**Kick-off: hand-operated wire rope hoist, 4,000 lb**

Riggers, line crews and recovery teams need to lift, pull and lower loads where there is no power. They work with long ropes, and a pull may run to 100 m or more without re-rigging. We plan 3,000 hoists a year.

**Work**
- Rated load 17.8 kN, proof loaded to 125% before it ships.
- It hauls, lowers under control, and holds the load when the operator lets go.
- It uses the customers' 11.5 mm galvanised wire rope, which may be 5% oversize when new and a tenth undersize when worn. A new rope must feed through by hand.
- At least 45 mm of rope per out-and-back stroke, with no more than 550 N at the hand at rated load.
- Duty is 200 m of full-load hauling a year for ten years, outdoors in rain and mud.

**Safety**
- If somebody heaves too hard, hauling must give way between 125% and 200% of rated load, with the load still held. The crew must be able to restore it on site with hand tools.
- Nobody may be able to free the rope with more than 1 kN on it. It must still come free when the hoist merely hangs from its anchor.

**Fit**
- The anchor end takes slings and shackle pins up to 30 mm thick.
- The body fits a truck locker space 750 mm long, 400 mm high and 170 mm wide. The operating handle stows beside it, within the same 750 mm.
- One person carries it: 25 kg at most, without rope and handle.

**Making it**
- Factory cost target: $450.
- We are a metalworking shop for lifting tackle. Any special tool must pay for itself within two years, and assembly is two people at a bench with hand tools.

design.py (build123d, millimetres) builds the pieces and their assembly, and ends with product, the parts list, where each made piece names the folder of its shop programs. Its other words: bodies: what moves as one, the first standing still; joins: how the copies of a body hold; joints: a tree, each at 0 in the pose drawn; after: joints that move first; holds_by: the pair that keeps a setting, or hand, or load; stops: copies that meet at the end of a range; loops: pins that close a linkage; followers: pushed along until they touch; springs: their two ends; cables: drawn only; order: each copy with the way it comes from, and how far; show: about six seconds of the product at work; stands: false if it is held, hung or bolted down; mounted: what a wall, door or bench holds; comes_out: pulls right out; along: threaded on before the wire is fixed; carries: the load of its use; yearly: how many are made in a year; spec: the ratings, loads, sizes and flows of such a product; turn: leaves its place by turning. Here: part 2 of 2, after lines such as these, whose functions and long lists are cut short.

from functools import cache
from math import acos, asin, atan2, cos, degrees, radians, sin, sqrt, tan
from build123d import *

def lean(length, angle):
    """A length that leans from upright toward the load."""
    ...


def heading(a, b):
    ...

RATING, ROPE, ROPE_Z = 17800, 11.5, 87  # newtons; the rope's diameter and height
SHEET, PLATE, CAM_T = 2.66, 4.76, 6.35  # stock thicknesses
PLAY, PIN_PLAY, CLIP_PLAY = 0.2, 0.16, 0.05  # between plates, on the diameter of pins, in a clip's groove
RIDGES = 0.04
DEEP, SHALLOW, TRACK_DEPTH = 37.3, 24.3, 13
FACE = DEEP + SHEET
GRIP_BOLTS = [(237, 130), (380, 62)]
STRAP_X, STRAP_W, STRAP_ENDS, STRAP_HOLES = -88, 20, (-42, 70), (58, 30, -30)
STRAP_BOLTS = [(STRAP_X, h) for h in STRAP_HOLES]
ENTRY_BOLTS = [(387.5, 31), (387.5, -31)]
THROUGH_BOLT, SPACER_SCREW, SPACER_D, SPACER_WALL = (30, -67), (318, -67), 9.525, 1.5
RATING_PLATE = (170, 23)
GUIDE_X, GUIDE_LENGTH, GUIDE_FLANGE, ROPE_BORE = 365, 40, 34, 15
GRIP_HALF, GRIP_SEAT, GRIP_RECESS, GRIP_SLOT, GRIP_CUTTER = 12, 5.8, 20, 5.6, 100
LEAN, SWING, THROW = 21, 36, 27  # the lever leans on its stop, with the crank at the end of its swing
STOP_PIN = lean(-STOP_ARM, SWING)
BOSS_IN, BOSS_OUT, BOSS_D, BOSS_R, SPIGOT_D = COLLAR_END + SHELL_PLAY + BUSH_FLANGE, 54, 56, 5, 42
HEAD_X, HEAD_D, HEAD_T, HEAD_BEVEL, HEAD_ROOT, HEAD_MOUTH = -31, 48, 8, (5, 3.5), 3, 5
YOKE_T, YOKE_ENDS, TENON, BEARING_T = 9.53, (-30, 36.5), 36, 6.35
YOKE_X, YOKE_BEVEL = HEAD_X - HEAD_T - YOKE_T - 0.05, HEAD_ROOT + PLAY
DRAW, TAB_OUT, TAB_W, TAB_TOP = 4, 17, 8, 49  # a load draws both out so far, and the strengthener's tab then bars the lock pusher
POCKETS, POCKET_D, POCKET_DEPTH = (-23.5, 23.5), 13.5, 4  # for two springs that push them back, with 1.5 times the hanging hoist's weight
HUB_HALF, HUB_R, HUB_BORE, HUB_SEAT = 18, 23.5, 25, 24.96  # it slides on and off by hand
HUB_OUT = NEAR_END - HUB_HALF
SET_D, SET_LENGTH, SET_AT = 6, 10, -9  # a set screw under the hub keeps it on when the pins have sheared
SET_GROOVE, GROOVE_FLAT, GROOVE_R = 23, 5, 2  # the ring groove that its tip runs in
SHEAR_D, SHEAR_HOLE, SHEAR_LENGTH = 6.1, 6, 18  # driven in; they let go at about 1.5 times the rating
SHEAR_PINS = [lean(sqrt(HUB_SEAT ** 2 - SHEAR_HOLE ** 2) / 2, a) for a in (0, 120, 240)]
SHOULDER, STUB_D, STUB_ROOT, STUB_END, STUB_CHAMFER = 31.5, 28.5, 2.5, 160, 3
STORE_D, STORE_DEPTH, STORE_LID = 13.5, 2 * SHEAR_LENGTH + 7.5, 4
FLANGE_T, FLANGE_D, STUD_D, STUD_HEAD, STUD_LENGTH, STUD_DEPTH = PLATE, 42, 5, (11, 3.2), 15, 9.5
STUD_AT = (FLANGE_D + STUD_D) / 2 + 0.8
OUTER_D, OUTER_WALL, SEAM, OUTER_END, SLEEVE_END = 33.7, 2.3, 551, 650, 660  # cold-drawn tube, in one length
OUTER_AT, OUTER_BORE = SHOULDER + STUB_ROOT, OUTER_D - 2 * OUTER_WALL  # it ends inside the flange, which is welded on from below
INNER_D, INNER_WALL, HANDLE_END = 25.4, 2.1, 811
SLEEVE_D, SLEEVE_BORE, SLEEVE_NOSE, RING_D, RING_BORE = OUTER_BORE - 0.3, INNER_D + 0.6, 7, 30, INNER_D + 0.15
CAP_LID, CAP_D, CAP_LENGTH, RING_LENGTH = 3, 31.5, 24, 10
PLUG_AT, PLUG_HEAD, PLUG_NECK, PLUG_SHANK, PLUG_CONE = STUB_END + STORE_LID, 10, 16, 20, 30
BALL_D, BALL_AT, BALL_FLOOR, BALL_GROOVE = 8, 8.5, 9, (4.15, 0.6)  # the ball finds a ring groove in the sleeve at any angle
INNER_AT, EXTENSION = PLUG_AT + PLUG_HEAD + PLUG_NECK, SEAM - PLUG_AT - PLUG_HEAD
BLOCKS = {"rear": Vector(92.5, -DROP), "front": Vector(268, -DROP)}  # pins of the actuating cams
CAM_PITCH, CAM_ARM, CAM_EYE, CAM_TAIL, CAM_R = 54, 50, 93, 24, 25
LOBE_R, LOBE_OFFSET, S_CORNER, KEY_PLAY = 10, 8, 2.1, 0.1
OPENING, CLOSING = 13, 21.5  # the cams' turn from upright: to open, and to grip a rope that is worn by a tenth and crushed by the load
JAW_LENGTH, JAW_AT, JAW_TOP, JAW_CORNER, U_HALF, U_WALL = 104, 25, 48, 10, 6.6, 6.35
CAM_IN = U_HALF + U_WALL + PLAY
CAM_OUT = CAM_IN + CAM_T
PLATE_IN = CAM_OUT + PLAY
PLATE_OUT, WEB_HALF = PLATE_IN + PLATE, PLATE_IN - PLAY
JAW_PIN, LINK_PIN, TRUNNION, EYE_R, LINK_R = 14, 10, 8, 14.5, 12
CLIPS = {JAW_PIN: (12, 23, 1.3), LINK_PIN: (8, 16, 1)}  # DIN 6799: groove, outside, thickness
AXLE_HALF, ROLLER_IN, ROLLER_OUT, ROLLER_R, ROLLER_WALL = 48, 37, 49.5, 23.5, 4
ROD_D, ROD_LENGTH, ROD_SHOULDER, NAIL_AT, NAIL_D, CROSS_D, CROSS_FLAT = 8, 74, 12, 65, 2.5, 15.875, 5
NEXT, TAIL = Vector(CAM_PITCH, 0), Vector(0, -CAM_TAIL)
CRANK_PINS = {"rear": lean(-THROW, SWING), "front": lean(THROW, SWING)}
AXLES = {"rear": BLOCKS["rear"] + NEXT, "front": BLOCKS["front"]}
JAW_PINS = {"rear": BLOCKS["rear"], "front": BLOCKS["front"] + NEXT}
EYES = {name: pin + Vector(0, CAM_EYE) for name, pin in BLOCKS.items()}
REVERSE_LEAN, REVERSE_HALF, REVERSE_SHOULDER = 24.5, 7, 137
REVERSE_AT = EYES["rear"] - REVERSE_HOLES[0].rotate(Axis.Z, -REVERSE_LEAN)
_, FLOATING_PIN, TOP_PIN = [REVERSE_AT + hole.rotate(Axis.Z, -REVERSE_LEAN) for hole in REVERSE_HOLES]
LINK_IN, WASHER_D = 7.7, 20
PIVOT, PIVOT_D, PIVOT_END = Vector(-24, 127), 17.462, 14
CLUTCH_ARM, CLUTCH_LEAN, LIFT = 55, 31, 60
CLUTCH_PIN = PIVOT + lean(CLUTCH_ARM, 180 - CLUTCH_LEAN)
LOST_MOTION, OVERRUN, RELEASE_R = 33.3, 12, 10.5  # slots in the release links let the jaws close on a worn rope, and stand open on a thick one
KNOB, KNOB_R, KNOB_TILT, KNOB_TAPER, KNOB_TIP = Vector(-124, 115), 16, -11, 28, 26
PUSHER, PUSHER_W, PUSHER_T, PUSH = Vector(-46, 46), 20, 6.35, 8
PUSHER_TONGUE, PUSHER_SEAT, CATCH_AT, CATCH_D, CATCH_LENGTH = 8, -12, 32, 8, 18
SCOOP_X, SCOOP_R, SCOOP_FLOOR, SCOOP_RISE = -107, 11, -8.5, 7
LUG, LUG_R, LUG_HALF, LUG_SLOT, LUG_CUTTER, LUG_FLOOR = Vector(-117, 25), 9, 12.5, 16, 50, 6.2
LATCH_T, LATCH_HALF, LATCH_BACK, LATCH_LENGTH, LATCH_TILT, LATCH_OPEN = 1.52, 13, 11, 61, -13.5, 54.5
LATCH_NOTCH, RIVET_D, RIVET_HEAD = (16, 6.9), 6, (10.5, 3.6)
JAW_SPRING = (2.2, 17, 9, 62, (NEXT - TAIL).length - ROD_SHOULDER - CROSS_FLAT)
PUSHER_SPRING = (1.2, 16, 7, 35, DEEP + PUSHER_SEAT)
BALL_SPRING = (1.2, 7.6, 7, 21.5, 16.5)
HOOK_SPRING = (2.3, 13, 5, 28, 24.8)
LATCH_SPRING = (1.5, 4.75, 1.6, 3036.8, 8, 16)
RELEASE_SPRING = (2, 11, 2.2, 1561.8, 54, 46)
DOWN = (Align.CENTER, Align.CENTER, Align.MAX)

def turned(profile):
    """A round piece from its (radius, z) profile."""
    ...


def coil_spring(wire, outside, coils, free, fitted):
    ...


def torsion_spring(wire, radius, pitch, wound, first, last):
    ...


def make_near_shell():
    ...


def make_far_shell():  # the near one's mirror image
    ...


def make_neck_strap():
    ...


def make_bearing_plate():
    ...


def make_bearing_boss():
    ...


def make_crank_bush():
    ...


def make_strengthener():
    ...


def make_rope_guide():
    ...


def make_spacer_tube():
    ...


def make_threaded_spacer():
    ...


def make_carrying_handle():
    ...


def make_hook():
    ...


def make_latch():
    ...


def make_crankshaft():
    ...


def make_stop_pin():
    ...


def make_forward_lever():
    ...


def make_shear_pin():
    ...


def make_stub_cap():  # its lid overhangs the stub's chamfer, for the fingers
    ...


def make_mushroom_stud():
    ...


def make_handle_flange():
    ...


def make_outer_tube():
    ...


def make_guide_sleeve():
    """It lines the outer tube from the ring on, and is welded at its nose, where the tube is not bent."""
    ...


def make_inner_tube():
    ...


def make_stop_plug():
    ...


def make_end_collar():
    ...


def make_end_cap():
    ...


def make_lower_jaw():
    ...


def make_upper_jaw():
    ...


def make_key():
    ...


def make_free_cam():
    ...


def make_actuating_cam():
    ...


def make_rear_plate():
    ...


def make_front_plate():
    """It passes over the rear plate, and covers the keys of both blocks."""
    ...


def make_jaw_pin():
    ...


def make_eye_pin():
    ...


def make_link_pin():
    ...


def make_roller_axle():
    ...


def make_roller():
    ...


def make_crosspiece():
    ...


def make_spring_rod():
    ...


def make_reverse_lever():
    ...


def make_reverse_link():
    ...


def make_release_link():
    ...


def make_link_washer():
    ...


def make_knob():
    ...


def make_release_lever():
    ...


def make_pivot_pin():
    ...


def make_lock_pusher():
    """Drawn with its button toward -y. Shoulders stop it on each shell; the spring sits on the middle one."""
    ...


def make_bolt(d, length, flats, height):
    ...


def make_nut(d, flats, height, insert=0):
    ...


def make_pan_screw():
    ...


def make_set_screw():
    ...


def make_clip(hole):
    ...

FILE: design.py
def round_head(shank, length, d, height, heads=1):
    """A rivet or stud, with its shank down from z = 0."""
    with BuildPart() as part:
        with BuildSketch(Plane.XZ):
            with BuildLine():
                Polyline((0, height), (0, 0), (d / 2, 0))
                TangentArc((0, height), (d / 2, 0), tangent=(1, 0))
            make_face()
        head = revolve(axis=Axis.Z)
        Cylinder(shank / 2, length, align=DOWN)
        if heads == 2:
            mirror(head, Plane.XY.offset(-length / 2))
    return part.part


def make_catch_pin():
    r = (CATCH_D + RIDGES) / 2
    return turned([(0, 0), (r - 0.6, 0), (r, 0.6), (r, CATCH_LENGTH - 0.6), (r - 0.6, CATCH_LENGTH), (0, CATCH_LENGTH)])


def make_rating_plate():
    with BuildPart() as part:
        with BuildSketch():
            RectangleRounded(62, 28, 1)
        extrude(amount=0.3)
    return part.part

# ---------------------------------------------------------------- assembly
def at(place=(0, 0), out=0, turn=0):
    """Stands a flat piece upright at a place."""
    place = Vector(place)
    return Pos(place.X, -out, ROPE_Z + place.Y) * Rot(90, 0, 0) * Rot(0, 0, turn)


def pair(place, inside, turn=0, thickness=PLATE):
    """A near and a far plate, whose inner faces lie so far from the middle."""
    return [at(place, inside, turn), at(place, -inside - thickness, turn)]


def facing(place, out):
    """A near and a far copy that both point outward."""
    return [at(place, out), at(place, -out) * Rot(0, 180, 0)]


def spot(place=(0, 0), out=0):
    return list(at(place, out).position)


LEVER = at(out=HUB_OUT, turn=-LEAN)
REVERSE_LEVER = at(REVERSE_AT, turn=-REVERSE_LEAN)
ROD_TURN, LINK_TURN = heading(TAIL, NEXT), heading(CLUTCH_PIN, FLOATING_PIN)
RODS = [at(pin + NEXT, turn=ROD_TURN - 90) * Rot(90, 0, 0) for pin in BLOCKS.values()]
JAW_COILS = [place * Pos(0, 0, ROD_SHOULDER) for place in RODS]
LATCH_COIL, PUSHER_COIL = at(LUG, -6.75, -5.4), at(PUSHER, -DEEP)
RELEASE_COIL = at(PIVOT, 4.9, 90 + CLUTCH_LEAN - degrees(asin((RELEASE_SPRING[1] + (RELEASE_SPRING[0] + WASHER_D) / 2) / CLUTCH_ARM)))
HOOK_COILS = [at((YOKE_X + POCKET_DEPTH - HOOK_SPRING[-1], 0), out) * Rot(0, 90, 0) for out in POCKETS]


def along(distance, across=0, lever=LEVER):
    """A place on a lever, with z along it."""
    return lever * Pos(across, distance) * Rot(-90, 0, 0)


BALL_COIL, DETENT_BALL = [along(PLUG_AT + PLUG_HEAD + BALL_AT) * Rot(-90, 0, 0) * Pos(0, 0, z) for z in (-BALL_FLOOR, (OUTER_BORE - BALL_D) / 2)]

if __name__ == "__main__":
    boss, bush, bearing_plate, strap = make_bearing_boss(), make_crank_bush(), make_bearing_plate(), make_neck_strap()
    lower_jaw, upper_jaw, key, free_cam, actuating_cam = make_lower_jaw(), make_upper_jaw(), make_key(), make_free_cam(), make_actuating_cam()
    rear_plate, front_plate, jaw_pin, axle, roller = make_rear_plate(), make_front_plate(), make_jaw_pin(), make_roller_axle(), make_roller()
    crosspiece, rod, jaw_spring, shear_pin = make_crosspiece(), make_spring_rod(), coil_spring(*JAW_SPRING), make_shear_pin()
    reverse_link, release_link, washer, eye_pin, link_pin = make_reverse_link(), make_release_link(), make_link_washer(), make_eye_pin(), make_link_pin()
    large_clip, small_clip, stud = make_clip(JAW_PIN), make_clip(LINK_PIN), make_mushroom_stud()
    long_bolt, short_bolt, nut, pan_screw = make_bolt(8, 22, 13, 5.3), make_bolt(8, 16, 13, 5.3), make_nut(8, 13, 6.8, 2.4), make_pan_screw()
    blocks = BLOCKS.values()
    jaws = [at((pin.X + JAW_AT, 0)) for pin in blocks]
    jaw_pins, link_pins = [*CRANK_PINS.values(), *JAW_PINS.values()], [TOP_PIN, FLOATING_PIN, CLUTCH_PIN]
    bolts = [(p, 2 * SHEET) for p in STRAP_BOLTS] + [(p, GRIP_SEAT) for p in GRIP_BOLTS] + [(p, SHEET) for p in ENTRY_BOLTS]
    washers = [*pair(EYES["rear"], LINK_IN), *(at(EYES["front"], k * (PLATE + 0.05) - PLATE / 2) for k in (-1, 0, 1)), *pair(CLUTCH_PIN, PLATE / 2 + 0.08)]
    spares = [along(STUB_END - STORE_DEPTH + tier * SHEAR_LENGTH) * Pos(lean(STORE_D / 2 - SHEAR_D / 2 - PLAY / 2, a)) for tier in (1, 2) for a in (0, 120, 240)]
    pusher = Pos(PUSHER.X, 0, ROPE_Z + PUSHER.Y - PUSHER_T / 2)
    assembly = Compound(children=[
        at() * make_near_shell(),  # Near shell-1
        at() * make_far_shell(),  # Far shell-1
        *[place * boss for place in facing((0, 0), 0)],  # Bearing boss
        *[place * bush for place in facing((0, 0), BOSS_IN)],  # Crank bush
        *[place * bearing_plate for place in pair((0, 0), DEEP - BEARING_T, thickness=BEARING_T)],  # Bearing plate
        *[place * strap for place in facing((STRAP_X, 0), 0)],  # Neck strap
        at((YOKE_X, 0)) * Rot(0, 90, 0) * make_strengthener(),  # Strengthener-1
        *[place * coil_spring(*HOOK_SPRING) for place in HOOK_COILS],  # Hook spring
        at((GUIDE_X, 0)) * Rot(0, 90, 0) * make_rope_guide(),  # Rope guide-1
        at(THROUGH_BOLT, -DEEP) * make_spacer_tube(),  # Spacer tube-1
        at(SPACER_SCREW) * make_threaded_spacer(),  # Threaded spacer-1

        at() * make_carrying_handle(),  # Carrying handle-1
        at(RATING_PLATE, FACE) * make_rating_plate(),  # Rating plate-1
        *[facing(place, half)[1] * long_bolt for place, half in bolts[:5]],  # Long bolt
        *[facing(place, half)[1] * short_bolt for place, half in bolts[5:]],  # Short bolt
        *[at(place, half) * nut for place, half in bolts],  # Nut
        facing(THROUGH_BOLT, FACE)[1] * make_bolt(6, 90, 10, 4),  # Through bolt-1
        at(THROUGH_BOLT, FACE) * make_nut(6, 10, 5.2, 1.8),  # Locknut-1
        *[place * pan_screw for place in facing(SPACER_SCREW, FACE)],  # Spacer screw
        at() * make_hook(),  # Hook-1
        at(LUG, turn=LATCH_TILT) * make_latch(),  # Latch-1
        at(LUG, LATCH_HALF + LATCH_T + 0.23) * round_head(RIVET_D, 29.5, *RIVET_HEAD, heads=2),  # Latch rivet-1
        LATCH_COIL * torsion_spring(*LATCH_SPRING),  # Latch spring-1

        at(turn=-SWING) * make_crankshaft(),  # Crankshaft-1
        at(STOP_PIN) * make_stop_pin(),  # Stop pin-1
        LEVER * make_forward_lever(),  # Forward lever-1
        LEVER * Pos(0, -SET_GROOVE / 2 - SET_LENGTH, SET_AT) * Rot(90, 0, 0) * make_set_screw(),  # Set screw-1
        *[place * shear_pin for place in [LEVER * Pos(pin.X, pin.Y, HUB_HALF) for pin in SHEAR_PINS] + spares],  # Shear pin
        along(STUB_END) * make_stub_cap(),  # Stub cap-1
        along(SHOULDER + STUD_LENGTH - STUD_DEPTH, -STUD_AT) * stud,  # Mushroom stud-1
        along(REVERSE_SHOULDER + STUD_LENGTH - STUD_DEPTH, STUD_AT, REVERSE_LEVER) * stud,  # Mushroom stud-2
        along(SHOULDER) * make_handle_flange(),  # Handle flange-1
        along(OUTER_AT) * make_outer_tube(),  # Outer tube-1
        along(SEAM) * make_guide_sleeve(),  # Guide sleeve-1
        along(PLUG_AT) * make_stop_plug(),  # Stop plug-1
        along(INNER_AT) * make_inner_tube(),  # Inner tube-1
        BALL_COIL * coil_spring(*BALL_SPRING),  # Ball spring-1
        DETENT_BALL * Sphere(BALL_D / 2),  # Ball-1
        along(HANDLE_END - CAP_LENGTH - RING_LENGTH) * make_end_collar(),  # End collar-1
        along(HANDLE_END - CAP_LENGTH) * make_end_cap(),  # End cap-1
        *[place * lower_jaw for place in jaws],  # Lower jaw
        *[place * upper_jaw for place in jaws],  # Upper jaw
        *[at(pin + Vector(x, CAM_ARM)) * key for pin in blocks for x in (0, CAM_PITCH)],  # Key
        *[place * actuating_cam for pin in blocks for place in pair(pin, CAM_IN, thickness=CAM_T)],  # Actuating cam
        *[place * free_cam for pin in blocks for place in pair(pin + NEXT, CAM_IN, thickness=CAM_T)],  # Free cam
        *[at(pin + TAIL, turn=ROD_TURN) * crosspiece for pin in blocks],  # Crosspiece
        *[place * rod for place in RODS],  # Spring rod
        *[place * jaw_spring for place in JAW_COILS],  # Jaw spring
        *[place * rear_plate for place in pair((0, 0), PLATE_IN)],  # Rear plate
        *[place * front_plate for place in pair((0, 0), PLATE_IN)],  # Front plate
        *[at(pin) * jaw_pin for pin in jaw_pins],  # Jaw pin
        *[at(pin) * axle for pin in AXLES.values()],  # Roller axle
        *[at(pin, PLATE_OUT + PLAY / 2, 90) * large_clip for pin in jaw_pins + list(AXLES.values())],  # Large clip
        *[at(pin, -PLATE_OUT - PLAY / 2 - CLIPS[JAW_PIN][2], 90) * large_clip for pin in AXLES.values()],  # Large clip
        *[place * roller for pin in AXLES.values() for place in facing(pin, ROLLER_IN)],  # Roller
        REVERSE_LEVER * make_reverse_lever(),  # Reverse lever-1
        *[place * reverse_link for place in pair(TOP_PIN, LINK_IN, heading(TOP_PIN, EYES["front"]))],  # Reverse link
        *[place * release_link for place in pair(CLUTCH_PIN, LINK_IN, LINK_TURN)],  # Release link
        *[place * washer for place in washers],  # Link washer
        *[at(pin) * eye_pin for pin in EYES.values()],  # Eye pin
        *[at(pin) * link_pin for pin in link_pins],  # Link pin
        *[at(pin, CAM_OUT + PLAY / 2, -90) * small_clip for pin in EYES.values()],  # Small clip
        *[at(pin, LINK_IN + PLATE + PLAY / 2, 180) * small_clip for pin in link_pins],  # Small clip
        at(out=-PLATE / 2) * make_release_lever(),  # Release lever-1
        at(KNOB, turn=KNOB_TILT) * Rot(0, 90, 0) * make_knob(),  # Knob-1
        at(PIVOT) * make_pivot_pin(),  # Pivot pin-1
        RELEASE_COIL * torsion_spring(*RELEASE_SPRING),  # Release spring-1
        pusher * make_lock_pusher(),  # Lock pusher-1
        pusher * Pos(CATCH_AT, 0) * make_catch_pin(),  # Catch pin-1
        PUSHER_COIL * coil_spring(*PUSHER_SPRING),  # Pusher spring-1
    ])

# ---------------------------------------------------------------- product
X, Y, Z = [1, 0, 0], [0, 1, 0], [0, 0, 1]
BACK, NEAR, BELOW = [-1, 0, 0], [0, -1, 0], [0, 0, -1]
UP_LEVER = [lean(1, LEAN).X, 0, lean(1, LEAN).Y]
UP_ROD = [cos(radians(ROD_TURN)), 0, sin(radians(ROD_TURN))]
UP_LINK = [cos(radians(LINK_TURN)), 0, sin(radians(LINK_TURN))]
CLOSED = {"release": 0, "lost motion": 0, "rear grip": 0}  # the jaws lie on a new rope
AT_REST = {"haul": 0, "lower": 0}
TAUT = {"catch": PUSH, **AT_REST, "lost motion": LOST_MOTION}  # the release links pull
REVERSE_SWING, WIDE_OPEN = 61.3, -OPENING - 0.3  # the keys' play adds to the opening
ZINC, BLACK = "zinc steel", "blackened steel"
PRESSING, MILD, STRONG, ALLOY = "steel DC01", "mild steel S235", "structural steel S355", "alloy steel 42CrMo4"
CASE, FREE, SPRING = "case-hardening steel 16MnCr5", "free-cutting steel 11SMnPb30", "spring steel"

MADE = [
    (PRESSING, ZINC, "Near shell", "Far shell", "Neck strap", "Latch"),
    (STRONG, ZINC, "Bearing plate", "Release lever", "Lock pusher", "Handle flange", "Guide sleeve"),
    (MILD, ZINC, "Bearing boss", "Knob", "Pivot pin", "Stop plug", "Spacer tube", "Link washer"),
    (FREE, ZINC, "Threaded spacer", "End collar", "Crosspiece"),
    (ALLOY, ZINC, "Hook", "Strengthener", "Crankshaft", "Forward lever", "Reverse lever", "Outer tube", "Inner tube"),
    (ALLOY, BLACK, "Upper jaw", "Key", "Actuating cam", "Free cam", "Rear plate", "Front plate", "Reverse link", "Release link", "Eye pin", "Link pin",
     "Stop pin"),
    (CASE, BLACK, "Lower jaw", "Jaw pin", "Roller axle"),
    ("bolt steel 23MnB4", BLACK, "Spring rod"),
    (CASE, ZINC, "Rope guide"),
    (SPRING, BLACK, "Jaw spring", "Pusher spring", "Ball spring", "Release spring", "Hook spring"),
    ("stainless spring steel 301", "stainless steel", "Latch spring"),
    ("cold-heading steel C10C", ZINC, "Mushroom stud"),
    ("aluminium A356", "aluminium", "Carrying handle"),
    ("aluminium 6061-T6", "aluminium", "Shear pin"),
    ("PA6", "white plastic", "Roller", "Crank bush"),
    ("TPE", "black rubber", "End cap", "Stub cap"),
]
# The spacer screws and the set screw carry a locking patch
BOUGHT = {"Long bolt": "ISO4017 M8x22", "Short bolt": "ISO4017 M8x16", "Nut": "ISO7040 M8", "Through bolt": "ISO4017 M6x90",
          "Locknut": "ISO7040 M6", "Spacer screw": "ISO7045 M6x12", "Large clip": "DIN6799 12", "Small clip": "DIN6799 8",
          "Latch rivet": "RIVET 6x29.5", "Ball": "BALL 8", "Set screw": "ISO4026 M6x10"}


def copies(name, *numbers):
    return [f"{name}-{n}" for n in numbers]


def put(names, way=NEAR, travel=100):
    return {"put": [names] if isinstance(names, str) else names, "from": way, "travel": travel}


def hinge(name, on, moves, place, **more):
    return {"name": name, "type": "hinge", "on": on, "moves": moves, "at": spot(place), "axis": Y, **more}


def loop(first, second, place):
    return {"between": [first, second], "at": spot(place), "axis": Y}


def block_bodies(n, name, washers):
    near, far = 2 * n - 1, 2 * n
    return {f"{name} plates": [*copies(f"{name.title()} plate", 1, 2), *copies("Jaw pin", n, n + 2), f"Roller axle-{n}",
                               *copies("Large clip", n, n + 2, n + 4, n + 6)],
            f"{name} near roller": [f"Roller-{near}"], f"{name} far roller": [f"Roller-{far}"],
            f"{name} cams": [*copies("Actuating cam", near, far), f"Key-{near}", f"Eye pin-{n}", f"Small clip-{n}", *copies("Link washer", *washers)],
            f"{name} free cams": [*copies("Free cam", near, far), f"Key-{far}"],
            f"{name} lower jaw": [f"Lower jaw-{n}"], f"{name} upper jaw": [f"Upper jaw-{n}"],
            f"{name} crosspiece": [f"Crosspiece-{n}"], f"{name} rod": [f"Spring rod-{n}", f"Jaw spring-{n}"]}


def lobes(pin):
    """Middles of a key's upper and lower lobe."""
    return [pin + Vector(side * LOBE_OFFSET / 2, CAM_ARM) for side in (-1, 1)]


def block_joints(name, pin, **grip):
    plates, cams = f"{name} plates", f"{name} cams"
    return [hinge(f"{name} crank pin", "crank", plates, CRANK_PINS[name]),
            *(hinge(roller, plates, roller, AXLES[name]) for roller in (f"{name} near roller", f"{name} far roller")),
            hinge(f"{name} grip", plates, cams, pin, **grip),
            hinge(f"{name} free cam", plates, f"{name} free cams", pin + NEXT),
            hinge(f"{name} upper lobe", cams, f"{name} lower jaw", lobes(pin)[0]),
            hinge(f"{name} lower lobe", cams, f"{name} upper jaw", lobes(pin)[1]),
            hinge(f"{name} fork", plates, f"{name} rod", pin + NEXT),
            hinge(f"{name} trunnion", cams, f"{name} crosspiece", pin + TAIL)]


def block_loops(name, pin):
    return [{**loop("frame", f"{name} near roller", AXLES[name]), "type": "slot", "along": X},
            loop(f"{name} lower jaw", f"{name} free cams", lobes(pin + NEXT)[0]),
            loop(f"{name} upper jaw", f"{name} free cams", lobes(pin + NEXT)[1]),
            {**loop(f"{name} crosspiece", f"{name} rod", pin + NEXT), "type": "slot", "along": UP_ROD},
            {**loop(f"{name} rod", f"{name} crosspiece", pin + TAIL), "type": "slot", "along": UP_ROD}]


def block_steps(n, name):
    near, far, down_rod = 2 * n - 1, 2 * n, [-v for v in UP_ROD]
    return [{"group": f"{name} spring", "steps": [put(f"Spring rod-{n}"), put(f"Jaw spring-{n}", down_rod), put(f"Crosspiece-{n}", down_rod)]},
            {"group": f"{name} block", "steps": [
                put(f"Lower jaw-{n}"), put(f"Upper jaw-{n}", Z), put(copies("Key", near, far)),
                put([f"Actuating cam-{far}", f"Free cam-{far}"], Y), put(f"@{name} spring"),
                put([f"Actuating cam-{near}", f"Free cam-{near}"]), put(f"{name.title()} plate-1"), put(f"{name.title()} plate-2", Y),
                put([f"Jaw pin-{n + 2}", f"Roller axle-{n}"], Y), put(copies("Large clip", n + 2, n + 4, n + 6), BELOW, 30)]}]


def shell_steps(n, name, inward, outward):
    return {"group": name, "steps": [put(f"{name.capitalize()}-1"), put(f"Bearing boss-{n}", outward), put(f"Bearing plate-{n}", inward)]}


def ends(place, first, last):
    return list((place * Pos(*first)).position), list((place * Pos(*last)).position)


def coil_ends(copy, first, last, place, spring):
    a, b = ends(place, (0, 0, 0), (0, 0, spring[-1]))
    return {"copy": copy, "from": [first, a], "to": [last, b]}


def leg_ends(copy, first, last, place, spring):
    _, radius, pitch, wound, first_leg, last_leg = spring
    a, b = ends(place, (-first_leg, -radius, 0), Vector(last_leg, -radius, pitch * wound / 360).rotate(Axis.Z, wound))
    return {"copy": copy, "from": [first, a], "to": [last, b]}


product = {
    "name": "Wire rope hoist, 4,000 lb",
    "yearly": 3000,
    "pieces": {
        **{name: {"folder": name.lower().replace(" ", "_"), "material": material, "finish": finish} for material, finish, *names in MADE for name in names},
        **{name: {"bought": size} for name, size in BOUGHT.items()},
        "Catch pin": {"bought": "grooved pin ISO 8745 8 x 18", "material": "steel", "finish": ZINC, "grams": 7},
        "Rating plate": {"bought": "self-adhesive rating plate 62 x 28", "material": "PET", "finish": "#46699b plastic", "grams": 1},
    },
    "bodies": {
        "frame": ["Far shell-1"],
        "yoke": ["Strengthener-1"],
        "hook": ["Hook-1", "Latch rivet-1", "Latch spring-1"],
        "latch": ["Latch-1"],
        "crank": ["Crankshaft-1", "Stop pin-1", "Forward lever-1", "Set screw-1", *copies("Shear pin", *range(1, 10)), "Stub cap-1", "Mushroom stud-1"],
        "handle": ["Handle flange-1", "Outer tube-1", "Guide sleeve-1"],
        "extension": ["Stop plug-1", "Inner tube-1", "Ball spring-1", "End collar-1", "End cap-1"],
        "ball": ["Ball-1"],
        **block_bodies(1, "rear", (1, 2)), **block_bodies(2, "front", (3, 4, 5)),
        "reverse lever": ["Reverse lever-1", "Mushroom stud-2", *copies("Link pin", 1, 2), *copies("Small clip", 3, 4)],
        "near link": ["Reverse link-1"],
        "far link": ["Reverse link-2"],
        "near release link": ["Release link-1"],
        "far release link": ["Release link-2"],
        "clutch pin": ["Link pin-3", "Small clip-5"],
        "release lever": ["Release lever-1", "Knob-1", "Pivot pin-1", "Release spring-1", *copies("Link washer", 6, 7)],
        "pusher": ["Lock pusher-1", "Catch pin-1"],
    },
    "joins": [
        *([f"Bearing boss-{n}", other, "weld"] for n, shell_name in ((1, "Near shell-1"), (2, "Far shell-1")) for other in (shell_name, f"Bearing plate-{n}")),
        ["Bearing plate-1", "Near shell-1", "weld"], ["Bearing plate-2", "Far shell-1", "weld"],
        ["Rating plate-1", "Near shell-1", "glue"],
        # Each shear pin is a round key, driven into a hole that lies half in the hub and half in the shaft; the two grip it together
        *([pin, seat, "press"] for pin in copies("Shear pin", 1, 2, 3) for seat in ("Forward lever-1", "Crankshaft-1")),
        ["Stub cap-1", "Forward lever-1", "press"],
        ["Mushroom stud-1", "Forward lever-1", "press"], ["Mushroom stud-2", "Reverse lever-1", "press"],
        ["Handle flange-1", "Outer tube-1", "weld"], ["Guide sleeve-1", "Outer tube-1", "weld"],
        ["Stop plug-1", "Inner tube-1", "solder"],  # silver brazed by torch
        ["End collar-1", "Inner tube-1", "glue"], ["End cap-1", "Inner tube-1", "press"],
        ["Knob-1", "Release lever-1", "weld"], ["Pivot pin-1", "Release lever-1", "weld"],
        ["Catch pin-1", "Lock pusher-1", "press"],
    ],
    "joints": [
        hinge("haul", "frame", "crank", (0, 0), range=[-2 * SWING, 0], holds_by="hand", after=CLOSED),
        hinge("release", "frame", "release lever", PIVOT, range=[0, LIFT], after=TAUT, holds_by=["Release lever-1", "Catch pin-1"]),
        {"name": "catch", "type": "slide", "on": "frame", "moves": "pusher", "at": spot(PUSHER), "axis": Y, "range": [0, PUSH]},
        *block_joints("rear", BLOCKS["rear"], range=[WIDE_OPEN, CLOSING], after=TAUT, holds_by="load"),
        *block_joints("front", BLOCKS["front"]),
        hinge("reverse lever", "rear cams", "reverse lever", EYES["rear"]),
        hinge("lower", "reverse lever", "near link", TOP_PIN, range=[0, REVERSE_SWING], holds_by="hand", after=CLOSED),
        hinge("far link", "reverse lever", "far link", TOP_PIN),
        hinge("clutch pin", "release lever", "clutch pin", CLUTCH_PIN),
        {"name": "lost motion", "type": "slide", "on": "clutch pin", "moves": "near release link", "at": spot(CLUTCH_PIN), "axis": UP_LINK,
         "range": [-OVERRUN, LOST_MOTION], "after": {**AT_REST, "release": 0}, "holds_by": "load"},
        hinge("far release link", "reverse lever", "far release link", FLOATING_PIN),
        {"name": "draw", "type": "slide", "on": "frame", "moves": "yoke", "at": spot((YOKE_X, 0)), "axis": BACK, "range": [0, DRAW]},
        {"name": "swivel", "type": "hinge", "on": "yoke", "moves": "hook", "at": spot((STRAP_X, 0)), "axis": X, "holds_by": "load"},
        hinge("latch", "hook", "latch", LUG, range=[-LATCH_OPEN, 0]),
        {"name": "handle", "type": "turn-slide", "on": "crank", "moves": "handle", "at": spot(out=HUB_OUT), "axis": UP_LEVER,
         "range": {"turn": [-180, 180], "slide": [0, 175]}, "comes_out": True, "holds_by": "hand"},
        # Off the lever, the inner tube slides further in, until its collar meets the sleeve
        {"name": "extend", "type": "turn-slide", "on": "handle", "moves": "extension", "at": list(along(SEAM).position), "axis": UP_LEVER,
         "range": {"turn": [-180, 180], "slide": [0, EXTENSION]}, "holds_by": ["Ball-1", "Outer tube-1"]},
        {"name": "detent", "type": "slide", "on": "extension", "moves": "ball", "at": list(DETENT_BALL.position), "axis": Y, "range": [(SLEEVE_BORE - OUTER_BORE) / 2, 0]},
    ],
    "stops": [
        *({"joint": "haul", "at": end, "between": ["Stop pin-1", "Bearing plate-1"]} for end in (-2 * SWING, 0)),
        *({"joint": "draw", "at": end, "between": ["Strengthener-1", "Bearing plate-1"]} for end in (0, DRAW)),
        {"joint": "release", "at": 0, "between": ["Release lever-1", "Near shell-1"]},
        {"joint": "release", "at": LIFT, "between": ["Key-1", "Lower jaw-1"]},
        {"joint": "rear grip", "at": WIDE_OPEN, "between": ["Key-1", "Lower jaw-1"]},
        {"joint": "rear grip", "at": CLOSING, "between": ["Release lever-1", "Near shell-1"]},
        *({"joint": "lost motion", "at": end, "between": ["Link pin-3", "Release link-1"]} for end in (-OVERRUN, LOST_MOTION)),
        *({"joint": "latch", "at": end, "between": ["Latch-1", "Hook-1"]} for end in (-LATCH_OPEN, 0)),
        {"joint": "catch", "at": 0, "between": ["Lock pusher-1", "Near shell-1"]},
        {"joint": "catch", "at": PUSH, "between": ["Lock pusher-1", "Far shell-1"]},
        {"joint": "extend.slide", "at": 0, "between": ["Stop plug-1", "Stub cap-1"]},
        {"joint": "extend.slide", "at": EXTENSION, "between": ["Stop plug-1", "Guide sleeve-1"]},
    ],

    "followers": [{"joint": "detent", "between": ["Ball-1", "Outer tube-1", "Guide sleeve-1"], "toward": 1}],
    "loops": [
        *(closing for name, pin in BLOCKS.items() for closing in block_loops(name, pin)),
        *(loop(body, "front cams", EYES["front"]) for body in ("near link", "far link")),
        loop("near release link", "reverse lever", FLOATING_PIN),
        {**loop("far release link", "clutch pin", CLUTCH_PIN), "type": "slot", "along": UP_LINK},
    ],
    "springs": [
        *(coil_ends(f"Jaw spring-{n}", f"{name} rod", f"{name} crosspiece", JAW_COILS[n - 1], JAW_SPRING) for n, name in enumerate(BLOCKS, 1)),
        coil_ends("Pusher spring-1", "frame", "pusher", PUSHER_COIL, PUSHER_SPRING),
        *(coil_ends(f"Hook spring-{n}", "frame", "yoke", place, HOOK_SPRING) for n, place in enumerate(HOOK_COILS, 1)),
        coil_ends("Ball spring-1", "extension", "ball", BALL_COIL, BALL_SPRING),
        leg_ends("Latch spring-1", "hook", "latch", LATCH_COIL, LATCH_SPRING),
        leg_ends("Release spring-1", "release lever", "frame", RELEASE_COIL, RELEASE_SPRING),
    ],

    "cables": [{"d": ROPE, "finish": "steel", "through": [
        ["frame", spot((780, 0)), BACK], ["frame", spot((GUIDE_X, 0)), BACK],
        *([f"{name} lower jaw", spot((BLOCKS[name].X + JAW_AT + side * JAW_LENGTH / 2, 0)), BACK] for name in ("front", "rear") for side in (1, -1)),
        ["hook", spot((HEAD_X, 0)), BACK], ["hook", spot((SCOOP_X, 0)), BACK],
        ["hook", spot((-220, 0), 21), [-1, -0.2, 0]], ["hook", spot((-330, 0), 38), [-1, -0.1, 0]]]}],
    "order": [
        *block_steps(1, "rear"), *block_steps(2, "front"),
        {"group": "release", "steps": [put("Release lever-1"), put("Pivot pin-1"), put("Knob-1", BACK)]},
        {"group": "mechanism", "steps": [
            put("Crankshaft-1"), put("@rear block", BELOW, 200), put("Jaw pin-1", Y), put("@front block", Z, 200), put("Jaw pin-2", Y),
            put(copies("Large clip", 1, 2), BELOW, 20),
            put(copies("Link washer", 1, 2), Z), put("Reverse lever-1", Z), put("Eye pin-1", Y),
            put(copies("Reverse link", 1, 2), X, 280), put("Link pin-1", Y), *(put(f"Link washer-{n}", Z) for n in (3, 4, 5)), put("Eye pin-2", Y),
            put("Release link-2", Y), put(copies("Link pin", 2, 3), Y), put("Link washer-7"), put("@release"), put("Link washer-6"),
            put("Release spring-1"), put("Release link-1"), put(copies("Small clip", 1, 2), Z, 20), put(copies("Small clip", 3, 4, 5), X, 20),
            put(["Stop pin-1", *copies("Roller", 1, 3)]), put(copies("Roller", 2, 4), Y)]},
        {"group": "anchor", "steps": [put("Hook-1"), put("Latch spring-1", Z), {"put": ["Latch-1"], "path": [[8, 0, 0], [0, 0, 60]]},
                                      put("Latch rivet-1"), put("Strengthener-1", Z), put(copies("Hook spring", 1, 2), BACK, 20)]},
        {"group": "catch", "steps": [put("Lock pusher-1"), put("Catch pin-1", Z), put("Pusher spring-1", Y)]},
        shell_steps(1, "near shell", Y, NEAR), shell_steps(2, "far shell", NEAR, Y),
        {"group": "cover", "steps": [put("@near shell"), put("Rating plate-1")]},
        {"group": "outer tube", "steps": [put("Outer tube-1"), put("Guide sleeve-1", UP_LEVER), put("Handle flange-1", [-v for v in UP_LEVER])]},
        {"group": "inner tube", "steps": [put("Inner tube-1"), put("Stop plug-1", [-v for v in UP_LEVER]), put("Ball spring-1", Y), put("Ball-1", Y)]},
        {"group": "handle", "steps": [put("@outer tube"), put("@inner tube", [-v for v in UP_LEVER], 800), put("End collar-1", UP_LEVER), put("End cap-1", UP_LEVER)]},
        put("@far shell"), put("Crank bush-2"), put("@anchor"), {"put": ["@catch"], "path": [[0, -4.5, 0], [0, 0, 8], [0, -16, 0], [0, 0, 4], [0, -120, 0]]},
        put("@mechanism", NEAR, 160),
        put(["Rope guide-1", "Threaded spacer-1"]), put(["Spacer screw-2", "Through bolt-1"], Y), put(["Spacer tube-1", "Crank bush-1"]), put("@cover"),
        put(["Spacer screw-1", "Locknut-1", "Neck strap-1"]), put("Neck strap-2", Y), put("Carrying handle-1", [0.5, 0, 1]),
        put([*copies("Long bolt", 1, 2, 3, 4, 5), *copies("Short bolt", 1, 2)], Y), put(copies("Nut", *range(1, 8))),
        put("Forward lever-1"), put(copies("Shear pin", 1, 2, 3)), put("Set screw-1", [-v for v in UP_LEVER], 20), put("Mushroom stud-1", UP_LEVER),
        put("Mushroom stud-2", [lean(1, REVERSE_LEAN).X, 0, lean(1, REVERSE_LEAN).Y]),
        *(put(spare, UP_LEVER) for spare in copies("Shear pin", *range(4, 10))), put("Stub cap-1", UP_LEVER),
        put("@handle", UP_LEVER, 160),
    ],
    "show": [
        {"move": {"latch": -LATCH_OPEN, "haul": 0, **CLOSED}, "seconds": 0.4},
        {"move": {"latch": 0, "draw": DRAW, "handle.turn": 180, "haul": 0, **CLOSED}, "seconds": 0.5},
        *({"move": {"haul": end, **CLOSED}, "seconds": 1} for end in (1 - 2 * SWING, 0)),
        *({"move": {"lower": end, **CLOSED}, "seconds": 0.7} for end in (REVERSE_SWING - 1, 0)),
        {"move": {"draw": 0, "haul": 0, **CLOSED}, "seconds": 0.3},
        {"move": {"catch": PUSH, "haul": 0, **CLOSED}, "seconds": 0.3},
        {"move": {"release": 35, **TAUT}, "seconds": 0.4},
        {"move": {"release": LIFT, **TAUT}, "seconds": 0.5},
        {"move": {"release": LIFT, **TAUT, "catch": 0}, "seconds": 0.4},
    ],
    "carries": [{"on": [*copies("Lower jaw", 1, 2), *copies("Upper jaw", 1, 2)], "newtons": RATING, "way": X}],
    "spec": {"size": [660, None, None], "grams": 21000, "loads": [{"joint": "haul", "newtons": 500}, {"joint": "release", "newtons": 150}]},
    "stands": False,
    "mounted": ["Hook-1"],
}
